We sell a classroom set in which children of four to nine program by laying out blocks; a reader sends the program by Bluetooth. We need the screenless coding robot that carries it out on a printed mat.

1. Volume is 60,000 a year. It is a mid-priced toy: cost matters, but it must last several school years.
2. The mat has 100 mm square cells. The robot turns on the spot inside one. Limits: 80 mm across, 85 mm tall, 150 g.
3. It crosses a cell in 1.5 s at most and makes quarter turns. After ten moves it stands within 10 mm of the cell's centre. Mat joints are up to 0.5 mm high.
4. It draws its path with children's felt pens: barrel 9.0 to 9.8 mm across, beginning within 20 mm of the nib. The nib stays within 1 mm of the point about which the robot turns.
5. It has a character that children take to. Whatever must come off to load a pen comes off by hand, at 20 N or less, yet holds when the robot is lifted by it.
6. It carries 30 g of toy bricks (4.8 mm studs, 8 mm grid).
7. It shows its state by light and sound.
8. It drives for 45 minutes without a break on one charge, and charges from a 5 V USB-C lead whose plug body is up to 12.35 by 6.5 mm.
9. It survives a child leaning on top with 50 N, and a pen jabbed at the power button with 50 N. Gripping the body must not switch it off.
10. It meets the toy safety rules for children over three. The battery is out of their reach.
11. We mould plastics and assemble small electrical toys. Our moulds have room for two side slides at most. Assembly is by hand at benches, with no adjusting.

## Design

**A round body, because it turns in its cell**

With 10 mm of drift allowed, whatever the body sweeps must stay within 80 mm if it is not to cross the cell's lines. A square body sweeps its diagonal, so it could be only 56 mm wide. The two wheels alone need 65 mm from hub end to hub end. A round body sweeps no more than its width. I make it a drum 70 mm across, which leaves 15 mm on each side in the cell.

**The pen takes the centre**

A turn on the spot leaves only one point still, the middle of the axle. A pen 12 mm away from it would draw an arc of 12 mm radius at every turn. The pen therefore stands in a tube on the drum's axis, and the character has to be removable. It is a small pilot under a clear amber dome. Both come off, and the pen goes in from above through a 10.7 mm mouth in the deck. Four studs on a 24 mm square around the mouth take bricks.

**Two drives on either side of the pen**

The motors lie on the axle line, their cans starting 7.5 mm from the centre. A brushed gearmotor is about 24 mm long and needs some 8 mm more for an encoder. Its gearbox would end 39.5 mm out, and the wheel would break the 80 mm limit. A 15 mm stepper with a 1:30 gearbox is 19.5 mm long and needs no encoder. It makes 20 × 30 = 600 steps a turn, or 94.2/600 = 0.157 mm a step on a 30 mm wheel.

The acetal hub is dished over the gearbox, so the tyre's middle plane lies 0.3 mm inside the gearbox's face. The output bush carries the wheel with hardly any lever. The wheel's outermost corner, on the end of its hub, is 32.6 mm from the centre, and the drum's inside is at 33.2 mm.

Loaded, the robot weighs 160 g, or 1.57 N. Lifting both wheels over a 0.5 mm joint takes 1.57 × 3.84/14.5 = 0.42 N. The motors are estimated to give 9 mN·m a wheel when running, which is 2 × 9/15 = 1.2 N at the tread. At 64 rpm the robot does 100 mm/s.

The ground pushes the wheels, and so the motors, up out of their cradles. Each motor is therefore held by a screwed clamp over a rubber pad. When a child leans on top, the outer arch of each clamp takes the load after 0.2 mm.

**A ball in front, a skid behind**

A 5 mm steel ball 29 mm ahead of the axle follows turns in any direction. The cell stands in front of the axle and puts 11 × 17.9/29 = 7 g on it. That is little, and a brisk start can lift the ball. An acetal skid 30.5 mm behind the axle catches the robot. It hangs 1.6 mm above the floor, so the ball can rise 1.5 mm before the skid lands.

**Letting the pen float**

A pen clamped to the body either misses the paper or lifts the tyres. Here an acetal sleeve grips the pen and slides freely by 2.5 mm, so the weight of pen and sleeve draws the line. Two ribs form a vee and a moulded finger presses the barrel into it. Between 9.0 and 9.8 mm barrels the pen's axis shifts by 0.2/sin 45° = 0.28 mm to either side. The sleeve's play adds about 0.15 mm at the nib.

**Power and signals**

Two AA cells weigh about 46 g and would bring the robot to 165 g. A protected lithium-polymer cell of 500 mAh weighs 11 g and fits upright between the motors and the face. Motors, eyes, speaker and logic draw 0.32 + 0.08 + 0.06 + 0.03 = 0.49 A, which gives about an hour.

A round FR4 main board, 60 mm across, lies 1 mm above the tyres. It carries the radio, motor bridges, charger and sound. A small upright board lights two eyes and a mouth through smoked polycarbonate lenses, and a black baffle keeps the three lights apart. A 20 mm speaker sounds through slots in the floor. The window for the USB-C plug is 12.9 by 6.9 mm and passes right through the wall, so the plug body reaches the socket.

**A button that a grip should not work**

The cap stands 0.4 mm proud and the switch clicks after 0.65 mm, when the cap is already below the wall. After 1.0 mm its wings land on two hooks of the drum, so the hooks stop a jab and the switch bears about 10 N at most. A 50 N jab at the cap's middle puts 25 N on each hook. Spread over the hook's whole height, that puts its web at 25 × 1.6 × 6/(6.1 × 1.5²) + 25/(6.1 × 1.5) = 20 MPa, against about 40 MPa for ABS.

**Mouldings with two slides**

At 60,000 a year the plastic pieces are injection moulded. Most are ABS; hubs, ball cap, skid and pen sleeve are acetal. Main walls are 1.5 to 1.8 mm and ribs 1.3 mm, with 0.6° of draft. The drum spends its two slides on the face and the back windows. The button sits at neither, so its opening is a notch in the rim, formed in the direction of draw. A tongue on the top cover closes the notch. The silicone tyres are pressed separately and stretched onto the hubs.

**Leads, assembly and service**

Five leads with keyed plugs run to the main board, and none crosses a moving joint. Combs on the motor clamps hold them upright while the board, with a 32 by 11.6 mm opening, is lowered over the plugs.

The skid is put in from below and staked. The inside then builds up on the chassis from above: ball, speaker, cell, drives and clamps, eye board with baffle, pen sleeve, main board. The leads are plugged in on the open chassis, the cell last. The drum drops on, turned the right way by two unevenly spaced keys, the button drops into its notch, and the cover goes on. Four screws from below close the case and keep children from the cell. The same screws open it for a new cell, for which the main board and the baffle must also come out. Nothing is adjusted.

**Check against the brief**

- Size and mass: met. 70 mm across against 80, 75.4 mm tall against 85, an estimated 130 g against 150.
- One cell in 1.5 s: met on the estimated motor figures. 1.0 s at full speed leaves 0.5 s for starting and stopping.
- Within 10 mm after ten moves: to be tested. Steps are counted, but slip is not seen. An error of 1 mm in the effective track of 53.4 mm turns a quarter turn wrong by 1.7°. Nine cells straight after one such turn end 900 × sin 1.7° = 27 mm off. The track may therefore err by less than 0.4 mm, and by only 0.1 mm if five turns one way come before five cells straight, while the tread is 4 mm wide. The tyres need a narrower, rounded tread, and if that can't hold the track, the robot must sense the mat.
- Mat joints: met on the estimated motor figures. The lowest fixed point, the ball's housing, clears the floor by 1.1 mm.
- Pen: met. The nib stays within 0.5 mm, where 1 mm is allowed. A thick barrel that begins less than 6 mm from the nib stands in the floor's hole and needs 9.8 + 2 × (0.28 + 0.15) = 10.7 mm there. It would rub in a 10 mm hole, so the hole is 11 mm wide. The child has to push the pen in until its nib stands about 1 mm below the tyres.
- Taking off the top: to be tested. The dome is estimated to let go at 9 to 14 N, against a robot weight of 1.3 N. A half sphere offers fingers only the steep part near its rim. The pilot's O-ring also needs a pull test.
- Bricks: 30 g is within the drive's force. Stacked on the rear studs alone it makes 30 × 12 = 360 g·mm against the cell's 197, so the robot may ride on its skid. The balance of the whole robot has to be worked out, and weight moved forward if it tips. To be tested.
- Light and sound: met.
- 45 minutes: to be tested. The charge of a new cell lasts about 60 minutes by calculation, but the motors' heat may bring the cell to its limit, and the heat cut-off would then end the drive sooner. In that case the motors must run on less current. A worn cell is to be tested as well.
- USB-C plug: met at nominal sizes, with 0.2 mm or more on each side.
- 50 N on top: to be tested, because each gearbox bush then carries about 26 N.
- 50 N on the button: not met at the cap's edge by calculation, and to be tested. A jab at the cap's edge puts nearly all of it on one hook, at about 36 MPa. The cap also sits near the hooks' lower ends, which raises the stress there, past the 40 MPa of ABS. The hooks must become thicker, and the cover's skirt round the charging socket, 0.7 mm from the nearer hook, narrower. How much has to be worked out with the load at the hooks' lower ends, and the drum may show sink marks outside.
- Grip on the body: to be tested. The cap is flush 0.25 mm before the click, but a soft fingertip can follow it into the opening. If that works the switch, the cap must sit deeper in the wall.
- Toy safety: to be tested. Each motor turns 2 × 0.09² × 30 = 0.5 W into heat and may reach about 65 °C in a long program. The charger watches the cell's thermistor only while charging, so the controller reads it too, and switches the robot off when the cell reaches its maker's temperature limit.
- Two slides at most, hand assembly: met. The drum, the cover's groove and the hubs' tyre seats take two each. The dome's 0.35 mm bead springs off its core at 0.35/33 = 1.1% strain.
- The character's appeal, and several school years of wear: to be tested.
- Cost: not costed.

I have yet to bring the thicker hooks with the narrower skirt into the model below. They hold up its release.

design.py (build123d, millimetres) builds the pieces and their assembly, and ends with product, the parts list, where each made piece names the folder of its shop programs. Its other words: bodies: what moves as one, the first standing still; joins: how the copies of a body hold; joints: a tree, each at 0 in the pose drawn; stops: copies that meet at the end of a range; followers: pushed along until they touch; rolls: how it runs on the floor; cables: drawn only; order: each copy with the way it comes from, and how far; show: about six seconds of the product at work; set: formed after fitting; along: threaded on before the wire is fixed; carries: the load of its use; yearly: how many are made in a year; spec: the ratings, loads, sizes and flows of such a product; drives: what moves each axis; tools: tool points with their payload. Part 1 of 2:

FILE: design.py
"""Screen-free coding robot: a drum on two stepper-driven wheels and a ball, with a pilot under an amber dome."""
import math
from functools import cache

from build123d import *


# Moulding
DRAFT = 0.6
RIB, ROOT_R = 1.3, 0.35  # a rib's thickness at its foot, and the blend there
LEAD_IN = 0.3
PLAY = 0.1  # a side, where mouldings locate each other

# Thread-forming screws, 2 mm
SCREW_D, SCREW_HEAD_D, SCREW_HEAD_H = 2.0, 3.8, 1.66
SHORT_SCREW, LONG_SCREW = 6, 8
PILOT_D, SCREW_HOLE_D, BOSS_D = 1.6, 2.3, 4.6

# Drum; heights are from the floor
FOOT_R, FOOT_Z = 35.0, 2.8
SEAM_Z, SEAM_GAP = 38.7, 0.3
DOME_R, BAND_Z = 34.1, 41.3
WALL = 1.5
REBATE_R, KEY_W, KEY_ANGLES = 34.05, 1.2, (120, 233)
SEAT_RIB_R, SEAT_RIB_ANGLES = 32.8, (45, 315)
FACE_Z = 20.7
EYE_D, EYE_X = 9.4, 12.9
MOUTH_W, MOUTH_H = 9.2, 1.4
LENS_PLAY, FLANGE_W, FLANGE_T = 2 * PLAY, 1.0, 1.0

# Top cover and dome
DECK_R, DECK_TOP_R, DECK_Z = 32.2, 32.15, 44.8
GROOVE_R, GROOVE_Z, GROOVE_RAMP = 31.8, 42.8, 0.4
STUD_D, STUD_H, STUD_PITCH = 4.8, 1.7, 24  # toy-brick studs, three steps of the 8 mm grid apart
DECK_T, DECK_INSIDE_R = 1.8, 30.7
LIP_R, LIP_T, LIP_H, LIP_RIB_D, LIP_RIBS = 32.35, 1.2, 1.8, 0.56, 6
PEN_MOUTH_D, PEN_WALL, PEN_TUBE_Z = 10.7, 1.2, 33.5
POST_TIP_D, POST_SINK = 4.3, 1.2
BACKING_X, BACKING_Y, BACKING_L, SKIRT_W = 7.2, -19.5, 4.0, 15.0
DETENT_R, DETENT_LAND, DETENT_ARC, DETENTS = 32.95, 0.2, 6, 3
RIM_BORE_R, RIM_H, BEAD_R, BEAD_Z, BEAD_RAMP = 33.0, 2.2, 32.65, 0.65, 20  # inside the dome's rim

# Pilot; heights are from the deck
HEAD_R, HEAD_Z = 10.2, 15.5
HIP_R, CHEST_R, NECK_R, NECK_Z = 7.8, 7.25, 6.3, 8.0
CUP_X, CUP_R, CUP_BULGE = 10.45, 5.2, 2.3
HEADBAND_R, HEADBAND_T, HEADBAND_W = 9.9, 2.3, 3.4
HAND_R, HAND_X, HAND_Z = 2.15, 7.0, 4.0
DOT_D, DOT_X = 2.4, 3.45
PILOT_WALL, SPIGOT_D, SPIGOT_BORE, SPIGOT_H = 1.6, 10.4, 5.8, 4.4
ORING_BORE, ORING_CORD, ORING_Z, GLAND_D, GLAND_W = 8, 1.5, -2.3, 8.2, 2.0  # O-ring 8 x 1.5, squeezed 18%
PIN_D, PIN_H, PIN_BOSS_D, PIN_Z = 1.6, 2.0, 3.8, (4.6, 20.1)
BRIDGE_Y, BRIDGE_W = 5.9, 3.2

# Wheels; sizes along the axle are from the tyre's middle plane
TRACK, TYRE_W, TREAD_W = 53.4, 4.5, 4.0
WHEEL_R = 15.0
HUB_FLANGE_R, HUB_FLANGE_T, INNER_FLANGE_R = 13.6, 1.0, 13.2
RIM_R, RIM_T, WEB_T, TYRE_STRETCH = 12.5, 1.3, 1.4, 0.25
LUG_W, LUG_H, FLANGE_EDGE = 1.2, 0.7, 0.5
HUB_BORE, CRUSH_D, CRUSH, CRUSH_L, CRUSH_ANGLES = 3.04, 0.5, 0.05, 2.0, (60, -60)  # the bore and its ribs
HUB_D, HUB_FROM, HUB_END_T = 5.8, 1.3, 0.8
WEB_HOLE_D, WEB_HOLE_R, WEB_HOLES = 4.0, 7.0, 6

# Geared stepper, 15 mm, 18 degrees, 1:30; its origin is the middle of the gearbox's face
MOTOR_X = 27.0
CAN_D, CAN_L = 15.0, 10.5
GEARBOX_W, GEARBOX_H, GEARBOX_L = 12.0, 10.0, 9.0
BUSH_D, BUSH_L = 4.0, 0.7
SHAFT_D, SHAFT_FLAT, SHAFT_L, SHAFT_IN = 3.0, 2.5, 4.7, 4.0
SHAFT_END = MOTOR_X + SHAFT_L - TRACK / 2  # in the hub
TERMINAL_H, TERMINAL_PIN_H = 9.0, 10.6  # above the axle

# Chassis
FLOOR_T, CHASSIS_R = 1.8, 33.9
FLOOR_Z = FOOT_Z + FLOOR_T
WELL_X, WELL_W = 22.75, 24.0
TOWER_X, TOWER_Y, TOWER_D, TOWER_BORE, TOWER_CAP = 22.3, 19.0, 7.0, 4.9, 1.6
CAN_RIB_X, CAN_RIB_W, CAN_RIB_Z = (9.8, 14.9), 16.2, 12.0
STOP_RIB_X = MOTOR_X - GEARBOX_L + 2 * PLAY + RIB / 2
WELL_WALL_X = WELL_X - RIB / 2
SOCKET_X, SOCKET_WALL, SOCKET_Z, PEN_HOLE_D = MOTOR_X - GEARBOX_L - CAN_L - PLAY, 1.0, 10.0, 11.0
LABEL_W, LABEL_H, LABEL_R, LABEL_T, LABEL_Y = 26.0, 9.0, 1.5, 0.2, -15.0

# Pen grip, for a felt pen whose barrel is 9.0 to 9.8 across and begins within 20 of the nib
PEN_D = 9.4
GRIP_R, GRIP_WALL, GRIP_TOP, GRIP_FLOAT = 6.55, 1.0, 37.8, 2.5
GRIP_KEY_R, GRIP_KEY_W, GRIP_KEY_H = 7.1, 2.8, 2.5
VEE_W, VEE_Z, VEE_RAMP, VEE_ANGLES = 1.2, 18.0, 1.5, (45, 135)
FINGER_W, FINGER_SLIT, FINGER_ROOT = 3.0, 1.0, 9.0
NOSE_R, NOSE_Z, NOSE_LAND, NOSE_RAMP = 3.6, 24.0, 0.6, 3.0

# Motor clamp
CLAMP_W, CLAMP_Z, CLAMP_T = 17.8, 24.2, 1.4
CLAMP_SCREW_X, CLAMP_SCREW_Y, EAR_D, EAR_H, EAR_T, EAR_SINK = 19.6, 11.0, 6.3, 4.0, 1.5, 0.5
CLAMP_BOSS_Z = WHEEL_R + EAR_SINK
BUFFER_W, BUFFER_L, BUFFER_R, BUFFER_T, BUFFER_SQUEEZE = 3.0, 9.0, 0.5, 3.0, 0.6
GEARBOX_TOP = WHEEL_R + GEARBOX_H / 2
COMB_X, COMB_W, COMB_Z, COMB_T = 7.9, 10.4, 28.6, 2.0
COMB_SLOT, COMB_SLOT_L, COMB_PITCH, COMB_NIB = 1.0, 5.7, 3.2, 0.15

# Front ball and rear skid
BALL_D, BALL_Y = 5.0, -29.0
HOUSING_D, HOUSING_Z, HOUSING_EDGE = 7.9, 1.1, 0.9
PLINTH_L, PLINTH_W, PLINTH_H = 20.0, 6.0, 0.3
BALL_BORE, BALL_BOSS_D, BALL_BOSS_Z = 5.3, 7.5, 9.4
CAP_SCREW_X, CAP_T, CAP_D = 7.4, 3.0, 6.8
SKID_Y, SKID_D, SKID_GAP, SKID_STEM_D = 30.5, 5.0, 1.6, 2.4  # lets the ball ride up an edge of 1.5
STAKE_D, STAKE_H = 4.4, 1.3

# Cell, size 702035 with its protection board, and speaker
CELL_L, CELL_T, CELL_H, CELL_Y = 36.0, 7.0, 20.0, -17.9
CELL_TOP = FLOOR_Z + CELL_H
PAD_W, PAD_H, PAD_R, PAD_T, PAD_SQUEEZE = 16.0, 6.0, 1.0, 2.0, 0.6
POCKET_Z, POCKET_BACK_W, POCKET_END_W, CELL_SWELL = 20.0, 26.0, 3.8, 0.4  # the room to swell is on each side
POCKET_BACK_Y = CELL_Y + CELL_T / 2 + CELL_SWELL + RIB / 2
POCKET_FRONT_Y = CELL_Y - CELL_T / 2 - CELL_SWELL - RIB / 2
SPEAKER_D, SPEAKER_H, SPEAKER_Y, SPEAKER_TAB_Y, FOAM_T = 20.0, 4.0, 17.9, 10.0, 1.0
BASKET_H, TAB_H, GASKET_BORE = 2.0, 0.6, 14.0
GRILLE_W, GRILLE_PITCH, GRILLE_SLOTS = 1.8, 3.1, (8.0, 13.0, 13.0, 8.0)

# Main board
BOARD_R, BOARD_T, BOARD_Z = 30.0, 1.2, 31.0
BOARD_TOP = BOARD_Z + BOARD_T
BOARD_SCREW_X, BOARD_HOLE_D, BOARD_BORE, POST_NOTCH_D = 19.0, 2.2, 14.6, 5.0
LEAD_NOTCH_L, LEAD_NOTCH_W = 32.0, 11.6
TAB_W, TAB_Y = 11.0, 31.1
USB_W, USB_H, USB_L, USB_MOUTH_Y = 8.94, 3.26, 6.8, 32.3  # USB Type-C receptacle
USB_Z = BOARD_TOP + USB_H / 2
USB_PLUG_W, USB_PLUG_H, USB_PLUG_R = 12.9, 6.9, 0.5  # passes a USB Type-C overmould, 12.35 x 6.5
LAMP_X, LAMP_Z, LAMP_W, LAMP_H = -11.4, BOARD_TOP + 0.4, 4.4, 1.2

# Power button and switch; they are drawn facing +Y, and stand turned about Z
BUTTON_TURN, BUTTON_Z, BUTTON_W, BUTTON_H, BUTTON_R = -28, 33.2, 7.0, 4.0, 0.8
BUTTON_PLAY, BUTTON_PROUD, BUTTON_TRAVEL = 0.2, 0.4, 1.0
WING_W, WING_Y, WING_BOTTOM, WING_TOP = 10.4, 31.2, 30.4, 38.4
STOP_T, STOP_LAP, STOP_Z = 1.5, 1.3, 32.6
STOP_X = WING_W / 2 + 2 * PLAY + STOP_T
CUSHION_W, CUSHION_H, CUSHION_T, CUSHION_SINK, CUSHION_Z = 4.0, 3.0, 2.0, 0.5, 33.9
SWITCH_W, SWITCH_D, SWITCH_H, SWITCH_TRAVEL = 4.2, 2.8, 1.42, 0.25
PLUNGER_W, PLUNGER_H, PLUNGER_TIP = 2.5, 0.8, 2.15
SWITCH_Y = WING_Y + CUSHION_SINK - CUSHION_T - PLAY - PLUNGER_TIP

# Eye board and light baffle; their origin is midway between the eyes, on the face that they share
EYE_BOARD_W, EYE_BOARD_T, EYE_BOARD_Y = 36.0, 1.0, -24.2
EYE_BOARD_BOTTOM, EYE_BOARD_TOP = 9.6 - FACE_Z, BOARD_Z - 0.3 - FACE_Z
SLOT_RIB_X, SLOT_RIB_Y, SLOT_RIB_Z, SLOT_NOTCH_W, SLOT_NOTCH_H = 13.0, -28.5, 14.8, 1.6, 2.0
BAFFLE_T, BAFFLE_R, TUBE_BORE, TUBE_WALL = 1.2, 31.85, 7.8, 1.1
MOUTH_TUBE_W, MOUTH_TUBE_H = 9.4, 5.0
PEG_D, PEG_X, PEG_Y = 1.6, 6.0, -6.5
SADDLE_W, SADDLE_L, SADDLE_Y = 17.0, 9.5, CELL_TOP + PAD_T - PAD_SQUEEZE - FACE_Z
EYE_LEAD_Y, SOLDER_WINDOW_W, SOLDER_WINDOW_H = 7.3, 5.0, 2.4

# Wire-to-board connectors of 1.25 mm pitch, and leads
PITCH, HEADER_D, HEADER_H, PLUG_D, PLUG_FOOT, MATED_H = 1.25, 3.7, 4.7, 2.5, 1.2, 5.7
HEADER_X, MOTOR_HEADER_Y, FRONT_HEADER_Y, SPEAKER_HEADER_Y = 11.1, 15.8, -13.0, 12.6
WIRE_D, WIRE_BEND = 0.9, 3.0
LEAD_Z = COMB_Z - WIRE_BEND

UP = (Align.CENTER, Align.CENTER, Align.MIN)
DOWN = (Align.CENTER, Align.CENTER, Align.MAX)
TOWERS = [(sx * TOWER_X, sy * TOWER_Y) for sx in (1, -1) for sy in (1, -1)]
CAP_SCREWS = [(sx * CAP_SCREW_X, BALL_Y) for sx in (1, -1)]
SIDES = [Rot(0, 0, 0), Rot(0, 0, 180)]  # the robot's left, at +x, and its right
BUTTON_PLACE = Rot(0, 0, BUTTON_TURN)


def lean(height):
    """How far a drafted wall leans over that height."""
    return height * math.tan(math.radians(DRAFT))


def drum_r(z):
    return FOOT_R + (DOME_R - FOOT_R) * (z - FOOT_Z) / (BAND_Z - FOOT_Z)


def grip_r(z):
    return GRIP_R - lean(z - FLOOR_Z)


def section(*corners):
    """A half section from (radius, height) corners, to revolve about Z."""
    with BuildSketch(Plane.XZ) as sketch:
        Polygon(*corners, align=None)
    return sketch.sketch


def drum_cone(inset, bottom=FOOT_Z, top=SEAM_Z):
    """All that lies deeper than inset behind the drum's outside."""
    with BuildPart() as cone:
        with Locations((0, 0, bottom)):
            Cone(drum_r(bottom) - inset, drum_r(top) - inset, top - bottom, align=UP)
    return cone.part


def rib(x, y, width, depth, top):
    """A drafted rib on the chassis floor, blended at its foot."""
    with BuildPart() as wall:
        for more, height, taper in ((0, top - FLOOR_Z, DRAFT), (2 * ROOT_R, ROOT_R + 0.1, 45)):
            with BuildSketch(Plane.XY.offset(FLOOR_Z)):
                with Locations((x, y)):
                    Rectangle(width + more, depth + more)
            extrude(amount=height, taper=taper)
    return wall.part


def boss(x, y, diameter, bottom, top):
    """A drafted post, of that diameter at its foot, where it is blended."""
    r = diameter / 2
    with BuildPart() as post:
        with BuildSketch(Plane.XZ):
            with BuildLine():
                RadiusArc((r + ROOT_R, bottom), (r, bottom + ROOT_R), ROOT_R * 1.1)
                Polyline((r, bottom + ROOT_R), (r - lean(top - bottom), top), (0, top), (0, bottom), (r + ROOT_R, bottom))
            make_face()
        revolve(axis=Axis.Z)
    return Pos(x, y) * post.part


def pilot_hole(depth):
    """The hole for a thread-forming screw, from z = 0 down, with its lead-in."""
    with BuildPart() as hole:
        mouth = PILOT_D / 2 + lean(SHORT_SCREW / 2)
        revolve(section((0, 0), (mouth + LEAD_IN, 0), (mouth, -LEAD_IN), (mouth - lean(depth), -depth), (0, -depth)), Axis.Z)
    return hole.part


def window(x, z, width, height, way, corner=None):
    """A round, oblong or round-cornered bar along Y through the drum's front (way -1) or back (way 1)."""
    with BuildPart() as bar:
        with BuildSketch(Plane.XZ.offset(-way * (FOOT_R - 12))):
            with Locations((x, z)):
                if corner:
                    RectangleRounded(width, height, corner)
                elif width == height:
                    Circle(width / 2)
                else:
                    SlotOverall(width, height)
        extrude(amount=-way * 18)
    return bar.part


def face_windows():
    return [window(EYE_X, FACE_Z, EYE_D, EYE_D, -1), window(-EYE_X, FACE_Z, EYE_D, EYE_D, -1), window(0, FACE_Z, MOUTH_W, MOUTH_H, -1)]


def back_windows():
    """The plug's overmould passes right through the wall to the charging socket; the charge lamps show through a slot beside it"""
    return [window(0, USB_Z, USB_PLUG_W, USB_PLUG_H, 1, USB_PLUG_R), window(LAMP_X, LAMP_Z, LAMP_W, LAMP_H, 1)]


def button_notch():
    """Open to the drum's rim, so that the button drops in from above"""
    half, bottom = BUTTON_W / 2 + BUTTON_PLAY, BUTTON_Z - BUTTON_H / 2 - BUTTON_PLAY
    mouth = half + lean(SEAM_Z - bottom)
    with BuildPart() as notch:
        with BuildSketch(Plane.XZ.offset(-WING_Y)) as outline:
            Polygon((0, bottom), (half, bottom), (mouth, SEAM_Z - LEAD_IN), (mouth + 2 * LEAD_IN, SEAM_Z + LEAD_IN), (0, SEAM_Z + LEAD_IN), align=None)
            mirror(about=Plane.YZ)
            fillet(outline.vertices().group_by(Axis.Y)[0], BUTTON_R + BUTTON_PLAY)
        extrude(amount=WING_Y - FOOT_R)
    return BUTTON_PLACE * notch.part


def button_stops():
    """Two hooks behind the button's wings: they keep it in, and take the finger's push once it is home"""
    face, web = WING_Y - BUTTON_TRAVEL, STOP_X - STOP_T
    toe, root = WING_W / 2 - STOP_LAP, drum_r(SEAM_Z) - WALL
    with BuildPart() as hooks:
        with BuildSketch(Plane.XY.offset(SEAM_Z)):
            Polygon((toe, face - STOP_T), (STOP_X, face - STOP_T), (STOP_X, root), (web, root), (web, face), (toe, face), align=None)
            mirror(about=Plane.YZ)
        extrude(amount=SEAM_Z - STOP_Z, dir=(0, 0, -1), taper=DRAFT)
    return BUTTON_PLACE * hooks.part


def seat_ribs():
    """Four ribs inside the drum widen its seat on the chassis to 1.1; they thicken upward, for draft"""
    height = SEAM_Z - FLOOR_Z
    crest = SEAT_RIB_R - lean(height)
    with BuildPart() as ribs:
        for angle in SEAT_RIB_ANGLES + KEY_ANGLES:
            with BuildSketch(Plane.YZ.rotated((0, 0, angle)).offset(BOARD_R)):
                with Locations((0, FLOOR_Z)):
                    Trapezoid(KEY_W + 2 * lean(height), height, 90 - DRAFT, rotation=180, align=(Align.CENTER, Align.MAX))
            extrude(amount=FOOT_R - BOARD_R)
        revolve(section((SEAT_RIB_R, FLOOR_Z), (drum_r(FLOOR_Z) - WALL / 2, FLOOR_Z), (drum_r(SEAM_Z) - WALL / 2, SEAM_Z),
                        (crest + LEAD_IN, SEAM_Z), (crest, SEAM_Z - LEAD_IN)), Axis.Z, mode=Mode.INTERSECT)
    return ribs.part


def make_drum_shell():
    with BuildPart() as shell:
        revolve(section((REBATE_R + LEAD_IN, FOOT_Z), (FOOT_R, FOOT_Z), (drum_r(SEAM_Z), SEAM_Z), (drum_r(SEAM_Z) - WALL, SEAM_Z),
                        (drum_r(FLOOR_Z) - WALL, FLOOR_Z), (REBATE_R, FLOOR_Z), (REBATE_R, FOOT_Z + LEAD_IN)), Axis.Z)
        add(seat_ribs())
        # Two of them run on down as keys, 1.1 deep in the chassis's rim, and turn the face to the front
        half, tip = KEY_W / 2, FOOT_Z + LEAD_IN
        for angle in KEY_ANGLES:
            with BuildSketch(Plane.YZ.rotated((0, 0, angle)).offset(SEAT_RIB_R)):
                Polygon((half, FLOOR_Z), (-half, FLOOR_Z), (-half, tip + LEAD_IN), (LEAD_IN - half, tip), (half - LEAD_IN, tip), (half, tip + LEAD_IN), align=None)
            extrude(amount=REBATE_R + LEAD_IN - SEAT_RIB_R)
        add(button_stops())
        add([*face_windows(), *back_windows(), button_notch()], mode=Mode.SUBTRACT)
    return shell.part


def flanged(x, z, width, height, way):
    """A plug that fills an opening in the drum, with a flange that lies on the wall's inside."""
    with BuildPart() as flange:
        add(window(x, z, width + 2 * FLANGE_W, height + 2 * FLANGE_W, way))
        add(drum_cone(WALL), mode=Mode.INTERSECT)
    with BuildPart() as plug:
        add(window(x, z, width, height, way))
        add(drum_cone(0), mode=Mode.INTERSECT)
        add(flange.part)
        add(drum_cone(WALL + FLANGE_T), mode=Mode.SUBTRACT)
    return plug.part


def make_left_lens():
    """A smoked window, flush with the drum, that looks black until its lamp is lit."""
    return flanged(EYE_X, FACE_Z, EYE_D - LENS_PLAY, EYE_D - LENS_PLAY, -1)


def make_right_lens():
    with BuildPart() as glass:
        add(make_left_lens())
        mirror(about=Plane.YZ, mode=Mode.REPLACE)
    return glass.part


def make_mouth_lens():
    return flanged(0, FACE_Z, MOUTH_W - LENS_PLAY, MOUTH_H - LENS_PLAY, -1)


def make_button_cap():
    """Faces +Y. Its wings lie between the drum's wall and the two stops, and their lower edge is a lead-in"""
    with BuildPart() as wings:
        with Locations((0, WING_Y, WING_BOTTOM)):
            Box(WING_W, FOOT_R - WING_Y, WING_TOP - WING_BOTTOM, align=(Align.CENTER, Align.MIN, Align.MIN))
        chamfer(wings.edges().filter_by(Axis.Y).group_by(Axis.Z)[0], 2 * LEAD_IN)
        add(drum_cone(WALL), mode=Mode.INTERSECT)
    with BuildPart() as cap:
        with BuildSketch(Plane.XZ.offset(-WING_Y)):
            with Locations((0, BUTTON_Z)):
                RectangleRounded(BUTTON_W, BUTTON_H, BUTTON_R)
        extrude(amount=WING_Y - FOOT_R)
        add(drum_cone(-BUTTON_PROUD), mode=Mode.INTERSECT)
        add(wings.part)
        # A recess locates the pad
        with BuildSketch(Plane.XZ.offset(-WING_Y)):
            with Locations((0, CUSHION_Z)):
                RectangleRounded(CUSHION_W + 2 * PLAY, CUSHION_H + 2 * PLAY, BUFFER_R)
        extrude(amount=-CUSHION_SINK, mode=Mode.SUBTRACT)
    return cap.part


def make_button_pad():
    """Self-adhesive rubber, Shore A 60, about 10 N a mm: the switch clicks after 0.65, with the cap below the wall, and bears about 10 N when the cap is on its stops"""
    with BuildPart() as pad:
        with BuildSketch():
            RectangleRounded(CUSHION_W, CUSHION_H, BUFFER_R)
        extrude(amount=CUSHION_T)
    return pad.part


def apron(inside, outside, width, top, bottom):
    """A drafted strip of round wall that hangs from the cover at +Y, with a lead-in at its lower corners."""
    with BuildPart() as strip:
        draft = lean(top - bottom)
        revolve(section((inside, top), (inside + draft, bottom), (outside - draft, bottom), (outside, top)), Axis.Z)
        with BuildSketch(Plane.XZ):
            half = width / 2
            Polygon((0, bottom), (half - draft - LEAD_IN, bottom), (half - draft, bottom + LEAD_IN), (half, top), (0, top), align=None)
            mirror(about=Plane.YZ)
        extrude(amount=-FOOT_R, mode=Mode.INTERSECT)
    return strip.part


def make_top_cover():
    under, band, lip_z = DECK_Z - DECK_T, SEAM_Z + SEAM_GAP, SEAM_Z - LIP_H
    shoulder, post_end = GRIP_TOP + GRIP_FLOAT, BOARD_Z - POST_SINK
    mouth, guide = PEN_MOUTH_D / 2, grip_r(GRIP_TOP) + PLAY
    bore = guide + lean(shoulder - PEN_TUBE_Z)
    tube = bore + PEN_WALL + lean(under - PEN_TUBE_Z)
    with BuildPart() as cover:
        revolve(section(
            (mouth + LEAD_IN, DECK_Z), (DECK_TOP_R - 0.2, DECK_Z), (DECK_TOP_R, DECK_Z - 0.2), (DECK_R, GROOVE_Z),
            (GROOVE_R, GROOVE_Z - GROOVE_RAMP), (GROOVE_R, BAND_Z), (DOME_R, BAND_Z), (drum_r(band), band),
            (drum_r(band) - 0.6, band), (drum_r(band) - 0.6, SEAM_Z),
            # Lip that enters the drum
            (LIP_R, SEAM_Z), (LIP_R, lip_z + LEAD_IN), (LIP_R - LEAD_IN, lip_z), (LIP_R - LIP_T, lip_z),
            (LIP_R - LIP_T - 0.05, band + 0.5), (DECK_INSIDE_R + 0.05, BAND_Z - 0.5), (DECK_INSIDE_R, under - 0.6), (DECK_INSIDE_R - 0.6, under),
            # Pen tube: it guides the pen grip, whose lift ends at the shoulder
            (tube + 0.6, under), (tube, under - 0.6), (bore + PEN_WALL, PEN_TUBE_Z), (bore + 2 * LEAD_IN, PEN_TUBE_Z), (bore, PEN_TUBE_Z + 2 * LEAD_IN),
            (guide, shoulder), (mouth - lean(DECK_Z - LEAD_IN - shoulder), shoulder), (mouth, DECK_Z - LEAD_IN)), Axis.Z)
        # Three detents on the deck's rim hold the dome
        detent = section((DECK_R - 0.2, GROOVE_Z), (DETENT_R, GROOVE_Z), (DETENT_R, GROOVE_Z + DETENT_LAND), (DECK_R - 0.2, DECK_Z - 0.2))
        for k in range(DETENTS):
            revolve(Rot(0, 0, 90 - DETENT_ARC / 2 + k * 360 / DETENTS) * detent, Axis.Z, DETENT_ARC)
        with Locations((0, 0, DECK_Z)):
            with GridLocations(STUD_PITCH, STUD_PITCH, 2, 2):
                Cylinder(STUD_D / 2, STUD_H, align=UP)
        fillet(cover.edges().group_by(Axis.Z)[-1], 0.3)
        # Each stud is cored from below
        with Locations((0, 0, under)):
            with GridLocations(STUD_PITCH, STUD_PITCH, 2, 2):
                Cylinder(1.2, DECK_T + 0.2, align=UP, mode=Mode.SUBTRACT)
        # Screw posts, whose tips enter the towers of the chassis
        with Locations(*[(x, y, post_end) for x, y in TOWERS]):
            add(boss(0, 0, POST_TIP_D + 2 * lean(under - post_end), post_end - under, 0), rotation=(180, 0, 0))
            add(pilot_hole(under - post_end), rotation=(180, 0, 0), mode=Mode.SUBTRACT)
        chamfer(cover.edges().group_by(Axis.Z)[0].filter_by(lambda edge: edge.radius > POST_TIP_D / 2 - PLAY), LEAD_IN)
        # Small ribs on the lip centre the drum
        with Locations((0, 0, SEAM_Z)):
            with PolarLocations(LIP_R, LIP_RIBS, 180 / LIP_RIBS):
                Cone(LIP_RIB_D / 4, LIP_RIB_D / 2, LIP_H - LEAD_IN, align=DOWN)
        # Rib behind the charging socket, which backs it up if a plug is forced
        with BuildSketch(Plane.XY.offset(under)):
            with Locations((0, USB_MOUTH_Y - USB_L - 2 * PLAY - RIB / 2)):
                Rectangle(6, RIB)
        extrude(amount=USB_Z - under, taper=DRAFT)
        # A skirt straddles the socket and closes the drum's window round it
        add(apron(LIP_R - LIP_T, LIP_R - LEAD_IN, SKIRT_W, lip_z, BOARD_TOP + 2 * PLAY))
        with BuildSketch(Plane.XZ.offset(-BOARD_R)):
            with Locations((0, BOARD_TOP)):
                Trapezoid(USB_W + 2 * LEAD_IN, USB_H + 2 * PLAY, 90 - 2 * DRAFT, align=(Align.CENTER, Align.MIN))
        extrude(amount=BOARD_R - FOOT_R, mode=Mode.SUBTRACT)
        # The lip is open for the button's stops. A tongue fills the notch over the button: it enters first, and only one way round
        with Locations(BUTTON_PLACE * Pos(0, BOARD_R, SEAM_Z)):
            Box(2 * (STOP_X + LEAD_IN), WALL * 4, LIP_H, align=DOWN, mode=Mode.SUBTRACT)
        add(BUTTON_PLACE * apron(drum_r(band) - WALL + 2 * PLAY, drum_r(band), BUTTON_W + 2 * BUTTON_PLAY, band, BUTTON_Z + BUTTON_H / 2 + BUTTON_PLAY))
        # Two ribs back the main board where it holds the cell's saddle down
        with BuildSketch(Plane.XY.offset(under)):
            with Locations((BACKING_X, BACKING_Y), (-BACKING_X, BACKING_Y)):
                Rectangle(RIB, BACKING_L)
        extrude(amount=BOARD_TOP + PLAY - under, taper=DRAFT)
    return cover.part


def make_dome():
    with BuildPart() as dome:
        with BuildSketch(Plane.XZ):
            Circle(DOME_R)
            Circle(DOME_R - WALL, mode=Mode.SUBTRACT)
            Rectangle(DOME_R, DOME_R, align=Align.MIN, mode=Mode.INTERSECT)
        revolve(axis=Axis.Z)
        # The rim is thinned, which leaves it room to flex between the deck's detents
        revolve(section((0, 0), (RIM_BORE_R, 0), (RIM_BORE_R - 0.02, RIM_H), (DECK_R - 0.2, 2 * RIM_H + 1), (0, 2 * RIM_H + 1)), Axis.Z, mode=Mode.SUBTRACT)
        # A bead snaps 0.3 under the detents; its gentle upper ramp lets go at a pull of 9 to 14 N
        root, crest = RIM_BORE_R + 0.05, BEAD_Z - DETENT_LAND
        ramp = (root - BEAD_R) / math.tan(math.radians(BEAD_RAMP))
        revolve(section((root, crest - (root - BEAD_R)), (root, BEAD_Z + ramp), (BEAD_R, BEAD_Z), (BEAD_R, crest)), Axis.Z)
    return dome.part


def ear_cup(x, bulge, radius):
    """A round cushion about the line through the pilot's ears."""
    with BuildPart() as cup:
        with BuildSketch(Plane.XZ):
            with Locations((x, HEAD_Z)):
                Ellipse(bulge, radius)
            split(bisect_by=Plane.XZ.offset(-HEAD_Z), keep=Keep.BOTTOM)
        revolve(axis=Axis((0, 0, HEAD_Z), (1, 0, 0)))
    return cup.part


def sole(r):
    """The height of the figure's underside at that radius: a flat cone, for draft."""
    return (r - SPIGOT_D / 2) * math.tan(math.radians(2))


def pilot_hollow(wall):
    """The room inside the figure, behind a wall of that thickness"""
    bore = SPIGOT_D / 2 - wall
    with BuildPart() as room:
        revolve(section((0, -SPIGOT_H - 1), (bore, -SPIGOT_H - 1), (bore, 1.0), (HIP_R - wall - 0.3, 2.0), (NECK_R - wall, NECK_Z + 1), (0, NECK_Z + 1)), Axis.Z)
        with Locations((0, 0, HEAD_Z)):
            Sphere(HEAD_R - wall)
        for side in (1, -1):
            add(ear_cup(side * (CUP_X - CUP_BULGE), 2 * CUP_BULGE - wall, CUP_R - wall - 0.7))
    return room.part


@cache
def pilot_figure():
    """The whole hollow figure, before it is parted into front and back."""
    with BuildPart() as figure:
        with BuildSketch(Plane.XZ):
            with BuildLine():
                ThreePointArc((HIP_R, sole(HIP_R)), (CHEST_R, NECK_Z / 2), (NECK_R, NECK_Z))
                Polyline((NECK_R, NECK_Z), (0, NECK_Z), (0, sole(0)), (HIP_R, sole(HIP_R)))
            make_face()
        revolve(axis=Axis.Z)
        with Locations((0, 0, HEAD_Z)):
            Sphere(HEAD_R)
        with BuildSketch(Plane.XY.offset(HEAD_Z)):
            with Locations((HEADBAND_R, 0)):
                Ellipse(HEADBAND_T / 2, HEADBAND_W / 2)
        revolve(axis=Axis((0, 0, HEAD_Z), (0, -1, 0)), revolution_arc=180)
        for side in (1, -1):
            add(ear_cup(side * CUP_X, CUP_BULGE, CUP_R))
            with Locations((side * HAND_X, 0, HAND_Z)):
                Sphere(HAND_R)
        add(pilot_hollow(PILOT_WALL), mode=Mode.SUBTRACT)
    return figure.part


def pin_bosses(way):
    """Two bosses from the joint face to the figure's front (way -1) or back (way 1) wall"""
    with BuildPart() as bosses:
        with BuildSketch(Plane.XZ.offset(-way * HEAD_R)):
            with Locations(*[(0, z) for z in PIN_Z]):
                Circle(PIN_BOSS_D / 2)
        extrude(amount=way * HEAD_R, taper=DRAFT)
        add(pilot_hollow(PILOT_WALL - 0.3), mode=Mode.INTERSECT)
    return bosses.part


def make_pilot_front():
    with BuildPart() as half:
        add(pilot_figure())
        split(bisect_by=Plane.XZ, keep=Keep.TOP)
        add(pin_bosses(-1))
        with BuildSketch(Plane.XZ):
            with Locations(*[(0, z) for z in PIN_Z]):
                Circle(PIN_D / 2 + PLAY)
        extrude(amount=PIN_H + 2, mode=Mode.SUBTRACT)
        with BuildSketch(Plane.XZ):
            with Locations((DOT_X, HEAD_Z), (-DOT_X, HEAD_Z)):
                Circle(DOT_D / 2)
        extrude(amount=HEAD_R, mode=Mode.SUBTRACT)
    return half.part


def make_pilot_back():
    with BuildPart() as half:
        add(pilot_figure())
        split(bisect_by=Plane.XZ, keep=Keep.BOTTOM)
        add(pin_bosses(1))
        # The whole spigot is on this half; its O-ring sticks in the pen tube
        r, bore, gland, wall = SPIGOT_D / 2, SPIGOT_BORE / 2, GLAND_D / 2, GLAND_W / 2
        revolve(section((bore, -SPIGOT_H), (r - LEAD_IN, -SPIGOT_H), (r, LEAD_IN - SPIGOT_H), (r, ORING_Z - wall - 0.1), (gland, ORING_Z - wall),
                        (gland, ORING_Z + wall), (r, ORING_Z + wall + 0.1), (r, 0), (bore, sole(bore))), Axis.Z)
        with BuildSketch(Plane.XZ):
            with Locations(*[(0, z) for z in PIN_Z]):
                Circle(PIN_D / 2)
        extrude(amount=PIN_H)
        chamfer(half.edges(Select.LAST).group_by(Axis.Y)[0], LEAD_IN)
    return half.part


def make_pilot_eyes():
    """Two beads on a bridge, bonded into the face from inside; the origin is the middle of the head."""
    with BuildPart() as bridge:
        with BuildSketch(Plane.XZ.offset(BRIDGE_Y)):
            SlotCenterToCenter(2 * DOT_X, BRIDGE_W)
        extrude(amount=HEAD_R)
        Sphere(HEAD_R - PILOT_WALL, mode=Mode.INTERSECT)
    with BuildPart() as eyes:
        with BuildSketch(Plane.XZ.offset(BRIDGE_Y)):
            with Locations((DOT_X, 0), (-DOT_X, 0)):
                Circle(DOT_D / 2 - PLAY)
        extrude(amount=HEAD_R)
        Sphere(HEAD_R, mode=Mode.INTERSECT)
        add(bridge.part)
    return eyes.part


def motor_room(play=0.0):
    """What the left motor takes out of the ribs of its cradle and, with play, of its clamp."""
    with BuildPart() as room:
        with BuildSketch(Plane.YZ.offset(MOTOR_X - GEARBOX_L)):
            with Locations((0, WHEEL_R)):
                Circle(CAN_D / 2 + play)
        extrude(amount=-CAN_L)
        with BuildSketch(Plane.YZ.offset(MOTOR_X - GEARBOX_L)):
            with Locations((0, WHEEL_R)):
                w, h = GEARBOX_W / 2 + PLAY + play, GEARBOX_H / 2 + play
                Polygon((w, -h), (w + lean(2 * h), 0), (w, h), (-w, h), (-w - lean(2 * h), 0), (-w, -h), align=None)
        extrude(amount=GEARBOX_L)
    return room.part


def cradle():
    """The ribs that carry the left motor, with the bosses for its clamp and the wall of the wheel well"""
    with BuildPart() as ribs:
        add([rib(x, 0, RIB, CAN_RIB_W, CAN_RIB_Z) for x in CAN_RIB_X])
        add(rib(STOP_RIB_X, 0, RIB, 2 * CLAMP_SCREW_Y, WHEEL_R - 2 * PLAY))
        add(rib(WELL_WALL_X, 0, RIB, 2 * TOWER_Y, WHEEL_R - 2 * PLAY))
        add(motor_room(), mode=Mode.SUBTRACT)
        for y in (CLAMP_SCREW_Y, -CLAMP_SCREW_Y):
            add(boss(CLAMP_SCREW_X, y, BOSS_D, FLOOR_Z, CLAMP_BOSS_Z))
            with Locations((CLAMP_SCREW_X, y, CLAMP_BOSS_Z)):
                add(pilot_hole(CLAMP_BOSS_Z - FLOOR_Z - 1), mode=Mode.SUBTRACT)
    return ribs.part


def grip_socket():
    """Guides the foot of the pen grip, whose keys ride in its two slots; its flats stop the motors"""
    bore, flare = GRIP_R + PLAY, lean(SOCKET_Z - FLOOR_Z)
    with BuildPart() as socket:
        revolve(section((bore, FLOOR_Z), (bore + SOCKET_WALL, FLOOR_Z), (bore + SOCKET_WALL - flare, SOCKET_Z), (bore + flare + LEAD_IN, SOCKET_Z),
                        (bore + flare, SOCKET_Z - LEAD_IN)), Axis.Z)
        with BuildSketch(Plane.XY.offset(FLOOR_Z)):
            Rectangle(2 * SOCKET_X, 4 * SOCKET_X)
            Rectangle(GRIP_KEY_W + 2 * PLAY, 4 * SOCKET_X, mode=Mode.SUBTRACT)
        extrude(amount=SOCKET_Z - FLOOR_Z, taper=DRAFT, mode=Mode.INTERSECT)
    return socket.part


def cell_pocket():
    """Two walls with a lead-in, and a flat on each front tower: the cell drops in between them, and no tape holds it"""
    half = CELL_T / 2 + CELL_SWELL + lean(POCKET_Z - FLOOR_Z)
    with BuildPart() as walls:
        add([rib(0, POCKET_BACK_Y, POCKET_BACK_W, RIB, POCKET_Z), rib(0, POCKET_FRONT_Y, CELL_L - 1, RIB, POCKET_Z)])
        with BuildSketch(Plane.YZ):
            with Locations((CELL_Y, POCKET_Z)):
                Trapezoid(2 * (half + LEAD_IN + PLAY), 4 * LEAD_IN, 60, rotation=180, align=(Align.CENTER, Align.MIN))
        extrude(amount=CELL_L, both=True, mode=Mode.SUBTRACT)
        add([rib(side * (CELL_L / 2 + CELL_SWELL + RIB / 2), -TOWER_Y, RIB, POCKET_END_W, POCKET_Z) for side in (1, -1)])
    return walls.part


def make_chassis():
    well_top = BOARD_Z - POST_SINK - TOWER_CAP
    with BuildPart() as chassis:
        with BuildSketch(Plane.XY.offset(FOOT_Z)):
            Circle(CHASSIS_R)
            # Pen hole, skid hole, key notches and speaker grille
            Circle(PEN_HOLE_D / 2, mode=Mode.SUBTRACT)
            with Locations((0, SKID_Y)):
                Circle(SKID_STEM_D / 2 + PLAY, mode=Mode.SUBTRACT)
            for angle in KEY_ANGLES:
                with PolarLocations(CHASSIS_R, 1, angle):
                    Rectangle(2 * (CHASSIS_R - SEAT_RIB_R + 2 * PLAY), KEY_W + 2 * PLAY, mode=Mode.SUBTRACT)
            for k, length in enumerate(GRILLE_SLOTS):
                with Locations((0, SPEAKER_Y + (k - (len(GRILLE_SLOTS) - 1) / 2) * GRILLE_PITCH)):
                    SlotOverall(length, GRILLE_W, mode=Mode.SUBTRACT)
        extrude(amount=FLOOR_T)
        with Locations((0, BALL_Y, HOUSING_Z)):
            Cylinder(HOUSING_D / 2, FOOT_Z - HOUSING_Z, align=UP)
        fillet(chassis.edges().group_by(Axis.Z)[0], HOUSING_EDGE)
        # A low plinth to each side of the ball's housing
        with BuildSketch(Plane.XY.offset(FOOT_Z)):
            with Locations((0, BALL_Y)):
                SlotOverall(PLINTH_L, PLINTH_W)
        extrude(amount=-PLINTH_H, taper=45)
        # Recess for the rating label
        with BuildSketch(Plane.XY.offset(FOOT_Z)):
            with Locations((0, LABEL_Y)):
                RectangleRounded(LABEL_W + 0.6, LABEL_H + 0.6, LABEL_R + 0.3)
        extrude(amount=LABEL_T + 0.05, mode=Mode.SUBTRACT)
        with Locations(*SIDES):
            add(cradle())
        with PolarLocations(WELL_X, 2):
            Box(FOOT_R, WELL_W, 2 * WHEEL_R, align=(Align.MIN, Align.CENTER, Align.CENTER), mode=Mode.SUBTRACT)
        add(grip_socket())
        # Towers: wells for the case screws, and rests for the main board
        add([boss(x, y, TOWER_D, FLOOR_Z, BOARD_Z) for x, y in TOWERS])
        add(cell_pocket())
        add([boss(x, y, TOWER_BORE, FOOT_Z, well_top) for x, y in TOWERS], mode=Mode.SUBTRACT)
        with Locations(*[(x, y, BOARD_Z) for x, y in TOWERS]):
            CounterBoreHole(SCREW_HOLE_D / 2, POST_TIP_D / 2 + PLAY, POST_SINK, depth=POST_SINK + TOWER_CAP + 1)
            Cone(POST_TIP_D / 2 + PLAY, POST_TIP_D / 2 + PLAY + LEAD_IN, LEAD_IN, align=DOWN, mode=Mode.SUBTRACT)
        # Slotted ribs for the eye board and baffle
        ledge, slot_y = FACE_Z + EYE_BOARD_BOTTOM + SLOT_NOTCH_H, EYE_BOARD_Y - BAFFLE_T - 2 * PLAY
        for x in (SLOT_RIB_X, -SLOT_RIB_X):
            add(rib(x, (POCKET_FRONT_Y + slot_y - 1) / 2, RIB, POCKET_FRONT_Y - slot_y + 1, ledge))
            add(rib(x, (slot_y + SLOT_RIB_Y) / 2, RIB, slot_y - SLOT_RIB_Y, SLOT_RIB_Z))
        # Ball socket, whose lip keeps the ball in, and the bosses for its cap
        add([boss(0, BALL_Y, BALL_BOSS_D, FLOOR_Z, BALL_BOSS_Z), *[boss(x, y, BOSS_D, FLOOR_Z, BALL_BOSS_Z) for x, y in CAP_SCREWS]])
        add(rib(0, BALL_Y, 2 * CAP_SCREW_X, RIB, BALL_BOSS_Z))
        with BuildSketch(Plane.XZ.offset(-BALL_Y)):
            with BuildLine():
                r, middle = BALL_BORE / 2, BALL_D / 2
                RadiusArc((0, middle - r), (r, middle), -r)
                Polyline((r, middle), (r + lean(BALL_BOSS_Z - middle), BALL_BOSS_Z), (0, BALL_BOSS_Z), (0, middle - r))
            make_face()
        revolve(axis=Axis((0, BALL_Y, 0), (0, 0, 1)), mode=Mode.SUBTRACT)
        with Locations(*[(x, y, BALL_BOSS_Z) for x, y in CAP_SCREWS]):
            add(pilot_hole(LONG_SCREW - CAP_T + 0.7), mode=Mode.SUBTRACT)
        # Two arcs that locate the speaker
        r, top = SPEAKER_D / 2 + 0.15, FLOOR_Z + FOAM_T + BASKET_H
        arc = section((r, FLOOR_Z), (r + RIB, FLOOR_Z), (r + RIB - 0.1, top), (r + 0.1, top))
        for start in (-40, 140):
            revolve(Pos(0, SPEAKER_Y) * Rot(0, 0, start) * arc, Axis((0, SPEAKER_Y, 0), (0, 0, 1)), 80)
    return chassis.part


def make_motor_clamp():
    """Is screwed down on its bosses, and presses the motor into its cradle through a rubber pad. It also carries the main board"""
    inner, outer, roof = CAN_RIB_X[1] - RIB / 2, WELL_X, CLAMP_Z - CLAMP_T
    bays = [(inner + RIB, outer - RIB, GEARBOX_TOP + BUFFER_T - BUFFER_SQUEEZE), (inner + RIB, STOP_RIB_X - RIB / 2 + PLAY, roof)]
    with BuildPart() as clamp:
        with BuildSketch(Plane.XY.offset(WHEEL_R)):
            with Locations(((inner + outer) / 2, 0)):
                RectangleRounded(outer - inner, CLAMP_W, 0.8)
        extrude(amount=CLAMP_Z - WHEEL_R, taper=DRAFT)
        fillet(clamp.edges().group_by(Axis.Z)[-1], 0.5)
        # A riser for the comb
        back = inner + RIB - lean(COMB_Z - CLAMP_Z)
        with BuildSketch(Plane.XZ):
            Polygon((inner, WHEEL_R), (inner + RIB, WHEEL_R), (inner + RIB, CLAMP_Z), (back, COMB_Z), (inner - lean(COMB_Z - WHEEL_R), COMB_Z), align=None)
        extrude(amount=COMB_W / 2, both=True)
        with BuildSketch(Plane.XY.offset(WHEEL_R)):
            with Locations((CLAMP_SCREW_X, 0)):
                SlotCenterToCenter(2 * CLAMP_SCREW_Y, EAR_D, rotation=90)
        extrude(amount=EAR_H, taper=DRAFT)
        # Each ear drops over its boss and sinks the screw's head, which keeps it off the cell
        with Locations((CLAMP_SCREW_X, CLAMP_SCREW_Y, WHEEL_R + EAR_H), (CLAMP_SCREW_X, -CLAMP_SCREW_Y, WHEEL_R + EAR_H)):
            CounterBoreHole(SCREW_HOLE_D / 2, SCREW_HEAD_D / 2 + 0.15, EAR_H - EAR_T - EAR_SINK, depth=EAR_H)
            with Locations((0, 0, -EAR_H)):
                Cone(BOSS_D / 2 + PLAY, BOSS_D / 2, EAR_SINK, align=UP, mode=Mode.SUBTRACT)
        for start, end, top in bays:
            with BuildSketch(Plane.XY.offset(WHEEL_R)):
                with Locations(((start + end) / 2, 0)):
                    Rectangle(end - start, CLAMP_W - 2 * RIB)
            extrude(amount=top - WHEEL_R, taper=DRAFT, mode=Mode.SUBTRACT)
        add(motor_room(2 * PLAY), mode=Mode.SUBTRACT)
        add(boss(BOARD_SCREW_X, 0, BOSS_D, CLAMP_Z, BOARD_Z))
        with Locations((BOARD_SCREW_X, 0, BOARD_Z)):
            add(pilot_hole(BOARD_Z - CLAMP_Z), mode=Mode.SUBTRACT)
        # The comb holds three leads upright, behind nibs, while the main board is lowered over their plugs
        with BuildSketch(Plane.XY.offset(COMB_Z)):
            with Locations((COMB_X, 0)):
                Rectangle(back - COMB_X, COMB_W, align=(Align.MIN, Align.CENTER))
            with Locations(*[(COMB_X, k * COMB_PITCH) for k in (-1, 0, 1)]):
                slot, nib = COMB_SLOT / 2, COMB_SLOT / 2 - COMB_NIB
                Polygon((0, slot + LEAD_IN), (0, -slot - LEAD_IN), (2 * LEAD_IN, -nib), (3 * LEAD_IN, -slot), (COMB_SLOT_L, -slot),
                        (COMB_SLOT_L, slot), (3 * LEAD_IN, slot), (2 * LEAD_IN, nib), align=None, mode=Mode.SUBTRACT)
        extrude(amount=COMB_T)
    return clamp.part


def make_motor_pad():
    """Self-adhesive rubber, Shore A 50; squeezed by a fifth, it presses with 17 N"""
    with BuildPart() as pad:
        with BuildSketch():
            RectangleRounded(BUFFER_W, BUFFER_L, BUFFER_R)
        extrude(amount=BUFFER_T)
    return pad.part


def lugs():
    """Two lugs across the hub's groove, which carry the torque into the tyre"""
    with BuildPart() as pair:
        with BuildSketch(Plane.XY.offset(-TYRE_W / 2)):
            with PolarLocations(RIM_R + (LUG_H - RIM_T / 2) / 2, 2, 90):
                Trapezoid(LUG_W + 0.4, LUG_H + RIM_T / 2, 80, rotation=-90)
        extrude(amount=TYRE_W)
    return pair.part

def make_wheel_hub():
    """Dished over the gearbox; +Z points outward. The blind bore has the flat of a 3 mm D-shaft, and stops on the shaft's end 0.3 clear of the bush."""
    seat, face, rim, end = TYRE_W / 2, TYRE_W / 2 + HUB_FLANGE_T, RIM_R - RIM_T, SHAFT_END + HUB_END_T
    with BuildPart() as hub:
        revolve(section(
            (0, HUB_FROM), (HUB_D / 2, HUB_FROM), (HUB_D / 2, face - WEB_T), (rim - 0.6, face - WEB_T), (rim - 0.05, face - WEB_T - 0.55),
            (rim + 0.05, -face), (INNER_FLANGE_R - LEAD_IN, -face), (INNER_FLANGE_R, LEAD_IN - face), (INNER_FLANGE_R, -seat), (RIM_R, -seat),
            (RIM_R, seat), (HUB_FLANGE_R, seat), (HUB_FLANGE_R, seat + FLANGE_EDGE), (RIM_R, face),
            (HUB_D / 2, face), (HUB_D / 2 - 0.1, end - LEAD_IN), (HUB_D / 2 - 0.1 - LEAD_IN, end), (0, end)), Axis.Z)
        with BuildSketch(Plane.XY.offset(HUB_FROM)):
            Circle(HUB_BORE / 2)
            with Locations((SHAFT_D / 2 - SHAFT_FLAT, 0)):
                Rectangle(SHAFT_D, SHAFT_D, align=(Align.MAX, Align.CENTER), mode=Mode.SUBTRACT)
        extrude(amount=SHAFT_END - HUB_FROM, mode=Mode.SUBTRACT)
        # The shaft slips in, and two short ribs press it against the flat; they crush under a push of about 20 N, which the gearbox bears
        with BuildSketch(Plane.XY.offset(SHAFT_END)):
            for angle in CRUSH_ANGLES:
                with PolarLocations((SHAFT_D + CRUSH_D) / 2 - CRUSH, 1, angle):
                    Circle(CRUSH_D / 2)
        extrude(amount=-CRUSH_L)
        with Locations((0, 0, HUB_FROM)):
            Cone(SHAFT_D / 2 + LEAD_IN, SHAFT_D / 2 - 0.1, LEAD_IN + 0.1, align=UP, mode=Mode.SUBTRACT)
        add(lugs())
        # Holes that lighten the web
        with PolarLocations(WEB_HOLE_R, WEB_HOLES):
            Hole(WEB_HOLE_D / 2, 2 * face)
    return hub.part


def make_tyre():
    """Its bore is 2% under the rim; the tread is drawn at its running radius"""
    bore, seat = RIM_R - TYRE_STRETCH, TYRE_W / 2
    with BuildPart() as tyre:
        with BuildSketch(Plane.XZ) as profile:
            Polygon((bore, -seat), (HUB_FLANGE_R, -seat), (WHEEL_R, -TREAD_W / 2), (WHEEL_R, TREAD_W / 2), (HUB_FLANGE_R, seat), (bore, seat), align=None)
            fillet(profile.vertices().group_by(Axis.X)[-1], 0.5)
        revolve(axis=Axis.Z)
        add(lugs(), mode=Mode.SUBTRACT)
    return tyre.part


def make_ball_cap():
    """Its origin is on the ball's axis, on top of the socket. The spigot's cup carries the ball"""
    ball_top = BALL_D - BALL_BOSS_Z
    reach, r = 0.6 - ball_top, BALL_BORE / 2 - PLAY
    with BuildPart() as cap:
        with BuildSketch():
            Circle(CAP_D / 2)
            SlotCenterToCenter(2 * CAP_SCREW_X, BOSS_D)
            with PolarLocations(CAP_SCREW_X, 2):
                Circle(SCREW_HOLE_D / 2, mode=Mode.SUBTRACT)
        extrude(amount=CAP_T)
        revolve(section((0, 0), (r + lean(reach), 0), (r, LEAD_IN - reach), (r - LEAD_IN, -reach), (0, -reach)), Axis.Z)
        with Locations((0, 0, ball_top - BALL_BORE / 2)):
            Sphere(BALL_BORE / 2, mode=Mode.SUBTRACT)
        revolve(section((0, CAP_T), (r - RIB + 0.1, CAP_T), (r - RIB, ball_top + 2 * RIB), (0, ball_top + 2 * RIB)), Axis.Z, mode=Mode.SUBTRACT)
    return cap.part


def make_rear_skid():
    """A domed glide whose stem is heat-staked over the chassis floor"""
    stem, height = SKID_STEM_D / 2, FOOT_Z - SKID_GAP
    with BuildPart() as skid:
        with BuildSketch(Plane.XZ):
            with BuildLine():
                TangentArc((0, -height), (SKID_D / 2, 0), tangent=(1, 0))
                Polyline((SKID_D / 2, 0), (stem, 0), (stem, FLOOR_T), (STAKE_D / 2, FLOOR_T), (STAKE_D / 2, FLOOR_T + STAKE_H), (0, FLOOR_T + STAKE_H), (0, -height))
            make_face()
        revolve(axis=Axis.Z)
        fillet(skid.edges().group_by(Axis.Z)[-1].filter_by(GeomType.CIRCLE), 0.9)
    return skid.part


def make_pen_grip():
    """A sleeve that holds the pen's barrel on the robot's axis. It slides freely in socket and tube, so that the pen's weight keeps the nib on the paper"""
    foot, top = GRIP_R - GRIP_WALL, grip_r(GRIP_TOP) - GRIP_WALL
    tip, low = NOSE_Z + NOSE_LAND / 2 + NOSE_RAMP, NOSE_Z - NOSE_LAND / 2 - NOSE_RAMP
    with BuildPart() as sleeve:
        revolve(section((foot, FLOOR_Z), (GRIP_R, FLOOR_Z), (top + GRIP_WALL, GRIP_TOP), (top + LEAD_IN, GRIP_TOP), (top, GRIP_TOP - LEAD_IN)), Axis.Z)
        with Locations((0, 0, FLOOR_Z)):
            with PolarLocations(GRIP_KEY_R, 2, 90):
                Box(GRIP_KEY_R - GRIP_R + GRIP_WALL / 2, GRIP_KEY_W, GRIP_KEY_H, align=(Align.MAX, Align.CENTER, Align.MIN))
        # Two ribs make a vee, which keeps the nib within 0.3 of the axis
        wall = top + GRIP_WALL / 2
        vee = section((PEN_D / 2, VEE_Z), (wall, VEE_Z - VEE_RAMP), (wall, GRIP_TOP - LEAD_IN), (top, GRIP_TOP - LEAD_IN), (PEN_D / 2, GRIP_TOP - LEAD_IN - VEE_RAMP))
        for angle in VEE_ANGLES:
            extrude(Rot(0, 0, angle) * vee, VEE_W / 2, both=True)
        # A finger between two slits presses the barrel into the vee with 0.4 to 1 N: the pen stays in when the robot is lifted, and slips before the wheels lift
        with BuildSketch(Plane.XZ):
            with Locations((0, FINGER_ROOT)):
                Trapezoid(FINGER_W + 2 * (FINGER_SLIT + lean(GRIP_TOP - FINGER_ROOT)), GRIP_TOP - FINGER_ROOT, 90 - DRAFT, rotation=180, align=(Align.CENTER, Align.MAX))
                Trapezoid(FINGER_W, tip - FINGER_ROOT, 90 - DRAFT, align=(Align.CENTER, Align.MIN), mode=Mode.SUBTRACT)
        extrude(amount=GRIP_KEY_R, mode=Mode.SUBTRACT)
        inside = grip_r(low) - GRIP_WALL + PLAY
        nose = section((inside, low), (inside, tip), (NOSE_R, tip - NOSE_RAMP), (NOSE_R, low + NOSE_RAMP))
        extrude(Rot(0, 0, -90) * nose, VEE_W / 2, both=True)
    return sleeve.part


def eye_plate():
    """The outline of eye board and baffle; its notches straddle the slotted ribs."""
    with BuildSketch() as outline:
        with Locations((0, EYE_BOARD_BOTTOM)):
            RectangleRounded(EYE_BOARD_W, EYE_BOARD_TOP - EYE_BOARD_BOTTOM, 1.0, align=(Align.CENTER, Align.MIN))
        with Locations((SLOT_RIB_X, EYE_BOARD_BOTTOM), (-SLOT_RIB_X, EYE_BOARD_BOTTOM)):
            RectangleRounded(SLOT_NOTCH_W, 2 * SLOT_NOTCH_H, 0.5, mode=Mode.SUBTRACT)
    return outline.sketch


def make_light_baffle():
    """Three tubes that lead each lamp's light to its own lens; +Z points to the face"""
    reach = BAFFLE_R + EYE_BOARD_Y
    with BuildPart() as baffle:
        extrude(eye_plate(), BAFFLE_T)
        with BuildSketch(Plane.XY.offset(BAFFLE_T)):
            with Locations((EYE_X, 0), (-EYE_X, 0)):
                Circle(TUBE_BORE / 2 + TUBE_WALL + lean(reach))
            SlotOverall(MOUTH_TUBE_W + 2 * (TUBE_WALL + lean(reach)), MOUTH_TUBE_H + 2 * (TUBE_WALL + lean(reach)))
        extrude(amount=reach, taper=DRAFT)
        with BuildSketch(Plane.XY.offset(reach + 1)):
            with Locations((EYE_X, 0), (-EYE_X, 0)):
                Circle(TUBE_BORE / 2)
            SlotOverall(MOUTH_TUBE_W, MOUTH_TUBE_H)
        extrude(amount=-reach - 1, taper=DRAFT, mode=Mode.SUBTRACT)
        with Locations((0, 0, EYE_BOARD_Y)):
            Cylinder(BAFFLE_R, EYE_BOARD_W, rotation=(90, 0, 0), mode=Mode.INTERSECT)
        with Locations((PEG_X, PEG_Y), (-PEG_X, PEG_Y)):
            Cylinder(PEG_D / 2, EYE_BOARD_T, align=DOWN)
        chamfer(baffle.edges().group_by(Axis.Z)[0], LEAD_IN)
        # Room for the joints of the eye board's lead
        with BuildSketch():
            with Locations((HEADER_X, EYE_LEAD_Y)):
                SlotOverall(SOLDER_WINDOW_W, SOLDER_WINDOW_H)
        extrude(amount=BAFFLE_T, mode=Mode.SUBTRACT)
        # A saddle reaches back over the cell as its lid; the main board holds its two cheeks down
        with BuildSketch(Plane.XY.offset(BAFFLE_T)):
            with Locations((0, SADDLE_Y)):
                Rectangle(SADDLE_W, BOARD_Z - FACE_Z - SADDLE_Y, align=(Align.CENTER, Align.MIN))
            with Locations((0, SADDLE_Y + RIB)):
                Rectangle(SADDLE_W - 2 * RIB, BOARD_Z - FACE_Z - SADDLE_Y, align=(Align.CENTER, Align.MIN), mode=Mode.SUBTRACT)
        extrude(amount=-BAFFLE_T - SADDLE_L, taper=DRAFT)
    return baffle.part


def make_eye_board():
    """The lamps are on top, toward the baffle, whose saddle passes through the notch"""
    with BuildPart() as board:
        extrude(eye_plate(), EYE_BOARD_T)
        with Locations((PEG_X, PEG_Y), (-PEG_X, PEG_Y)):
            Hole(PEG_D / 2 + PLAY, EYE_BOARD_T)
        with BuildSketch():
            with Locations((0, SADDLE_Y - LEAD_IN)):
                RectangleRounded(SADDLE_W + 2 * LEAD_IN, SADDLE_W, 0.5, align=(Align.CENTER, Align.MIN))
        extrude(amount=EYE_BOARD_T, mode=Mode.SUBTRACT)
    return board.part


def make_main_board():
    """Round, with a bore for the pen grip, an opening that passes the upright plugs, and a tab for the charging socket"""
    with BuildPart() as board:
        with BuildSketch() as outline:
            Circle(BOARD_R)
            RectangleRounded(TAB_W, TAB_Y, 0.5, align=(Align.CENTER, Align.MIN))
            fillet(outline.vertices().filter_by(lambda v: abs(math.hypot(v.X, v.Y) - BOARD_R) < 0.01 and abs(v.X) < TAB_W), 1.0)
            Circle(BOARD_BORE / 2, mode=Mode.SUBTRACT)
            RectangleRounded(LEAD_NOTCH_L, LEAD_NOTCH_W, 1.5, mode=Mode.SUBTRACT)
            with Locations(*TOWERS):
                Circle(POST_NOTCH_D / 2, mode=Mode.SUBTRACT)
            with PolarLocations(BOARD_SCREW_X, 2):
                Circle(BOARD_HOLE_D / 2, mode=Mode.SUBTRACT)
        extrude(amount=BOARD_T)
    return board.part


def make_cell_pad():
    """Self-adhesive foam between the cell and the saddle, squeezed by 30%"""
    with BuildPart() as pad:
        with BuildSketch():
            RectangleRounded(PAD_W, PAD_H, PAD_R)
        extrude(amount=PAD_T)
    return pad.part


def make_speaker_gasket():
    """Foam tape, adhesive on both sides"""
    with BuildPart() as gasket:
        with BuildSketch():
            Circle(SPEAKER_D / 2)
            Circle(GASKET_BORE / 2, mode=Mode.SUBTRACT)
        extrude(amount=FOAM_T)
    return gasket.part


def make_rating_label():
    """Self-adhesive film under the chassis"""
    with BuildPart() as label:
        with BuildSketch():
            RectangleRounded(LABEL_W, LABEL_H, LABEL_R)
        extrude(amount=LABEL_T)
    return label.part


# Bought parts

def row(ways):
    """Where the contacts of a connector lie along it."""
    return [(k - (ways - 1) / 2) * PITCH for k in range(ways)]


def make_stepper():
    """Two stator cups, terminal block, closed gearbox and output bush, along X."""
    r, front, back = CAN_D / 2, -GEARBOX_L, -GEARBOX_L - CAN_L
    middle = (front + back) / 2
    with BuildPart() as motor:
        with BuildSketch():
            Polygon((back - 0.6, 0), (front, 0), (front, r), (middle + 0.2, r), (middle, r - 0.2), (middle - 0.2, r), (back + 0.3, r), (back, r - 0.3),
                    (back, BUSH_D / 2), (back - 0.6, BUSH_D / 2), align=None)
        revolve(axis=Axis.X)
        with BuildSketch(Plane.YZ):
            RectangleRounded(GEARBOX_W, GEARBOX_H, 0.8)
        extrude(amount=-GEARBOX_L)
        with BuildSketch(Plane.YZ):
            Circle(BUSH_D / 2)
        extrude(amount=BUSH_L)
        with BuildSketch(Plane.YZ.offset(BUSH_L)):
            Circle(SHAFT_D / 2 + 0.02)
        extrude(amount=-BUSH_L - SHAFT_IN, mode=Mode.SUBTRACT)
        with Locations((HEADER_X - MOTOR_X, 0, 0)):
            Box(5.4, 3.0, TERMINAL_H, align=UP)
            with Locations(*[(x, 0) for x in row(4)]):
                Cylinder(0.3, TERMINAL_PIN_H, align=UP)
    return motor.part


def make_stepper_shaft():
    with BuildPart() as shaft:
        with BuildSketch(Plane.YZ.offset(-SHAFT_IN)):
            Circle(SHAFT_D / 2)
        extrude(amount=SHAFT_IN + SHAFT_L)
        chamfer(shaft.edges().group_by(Axis.X)[-1], LEAD_IN)
        with Locations((BUSH_L + 0.2, 0, SHAFT_FLAT - SHAFT_D / 2)):
            Box(SHAFT_L, SHAFT_D, SHAFT_D, align=(Align.MIN, Align.CENTER, Align.MIN), mode=Mode.SUBTRACT)
    return shaft.part
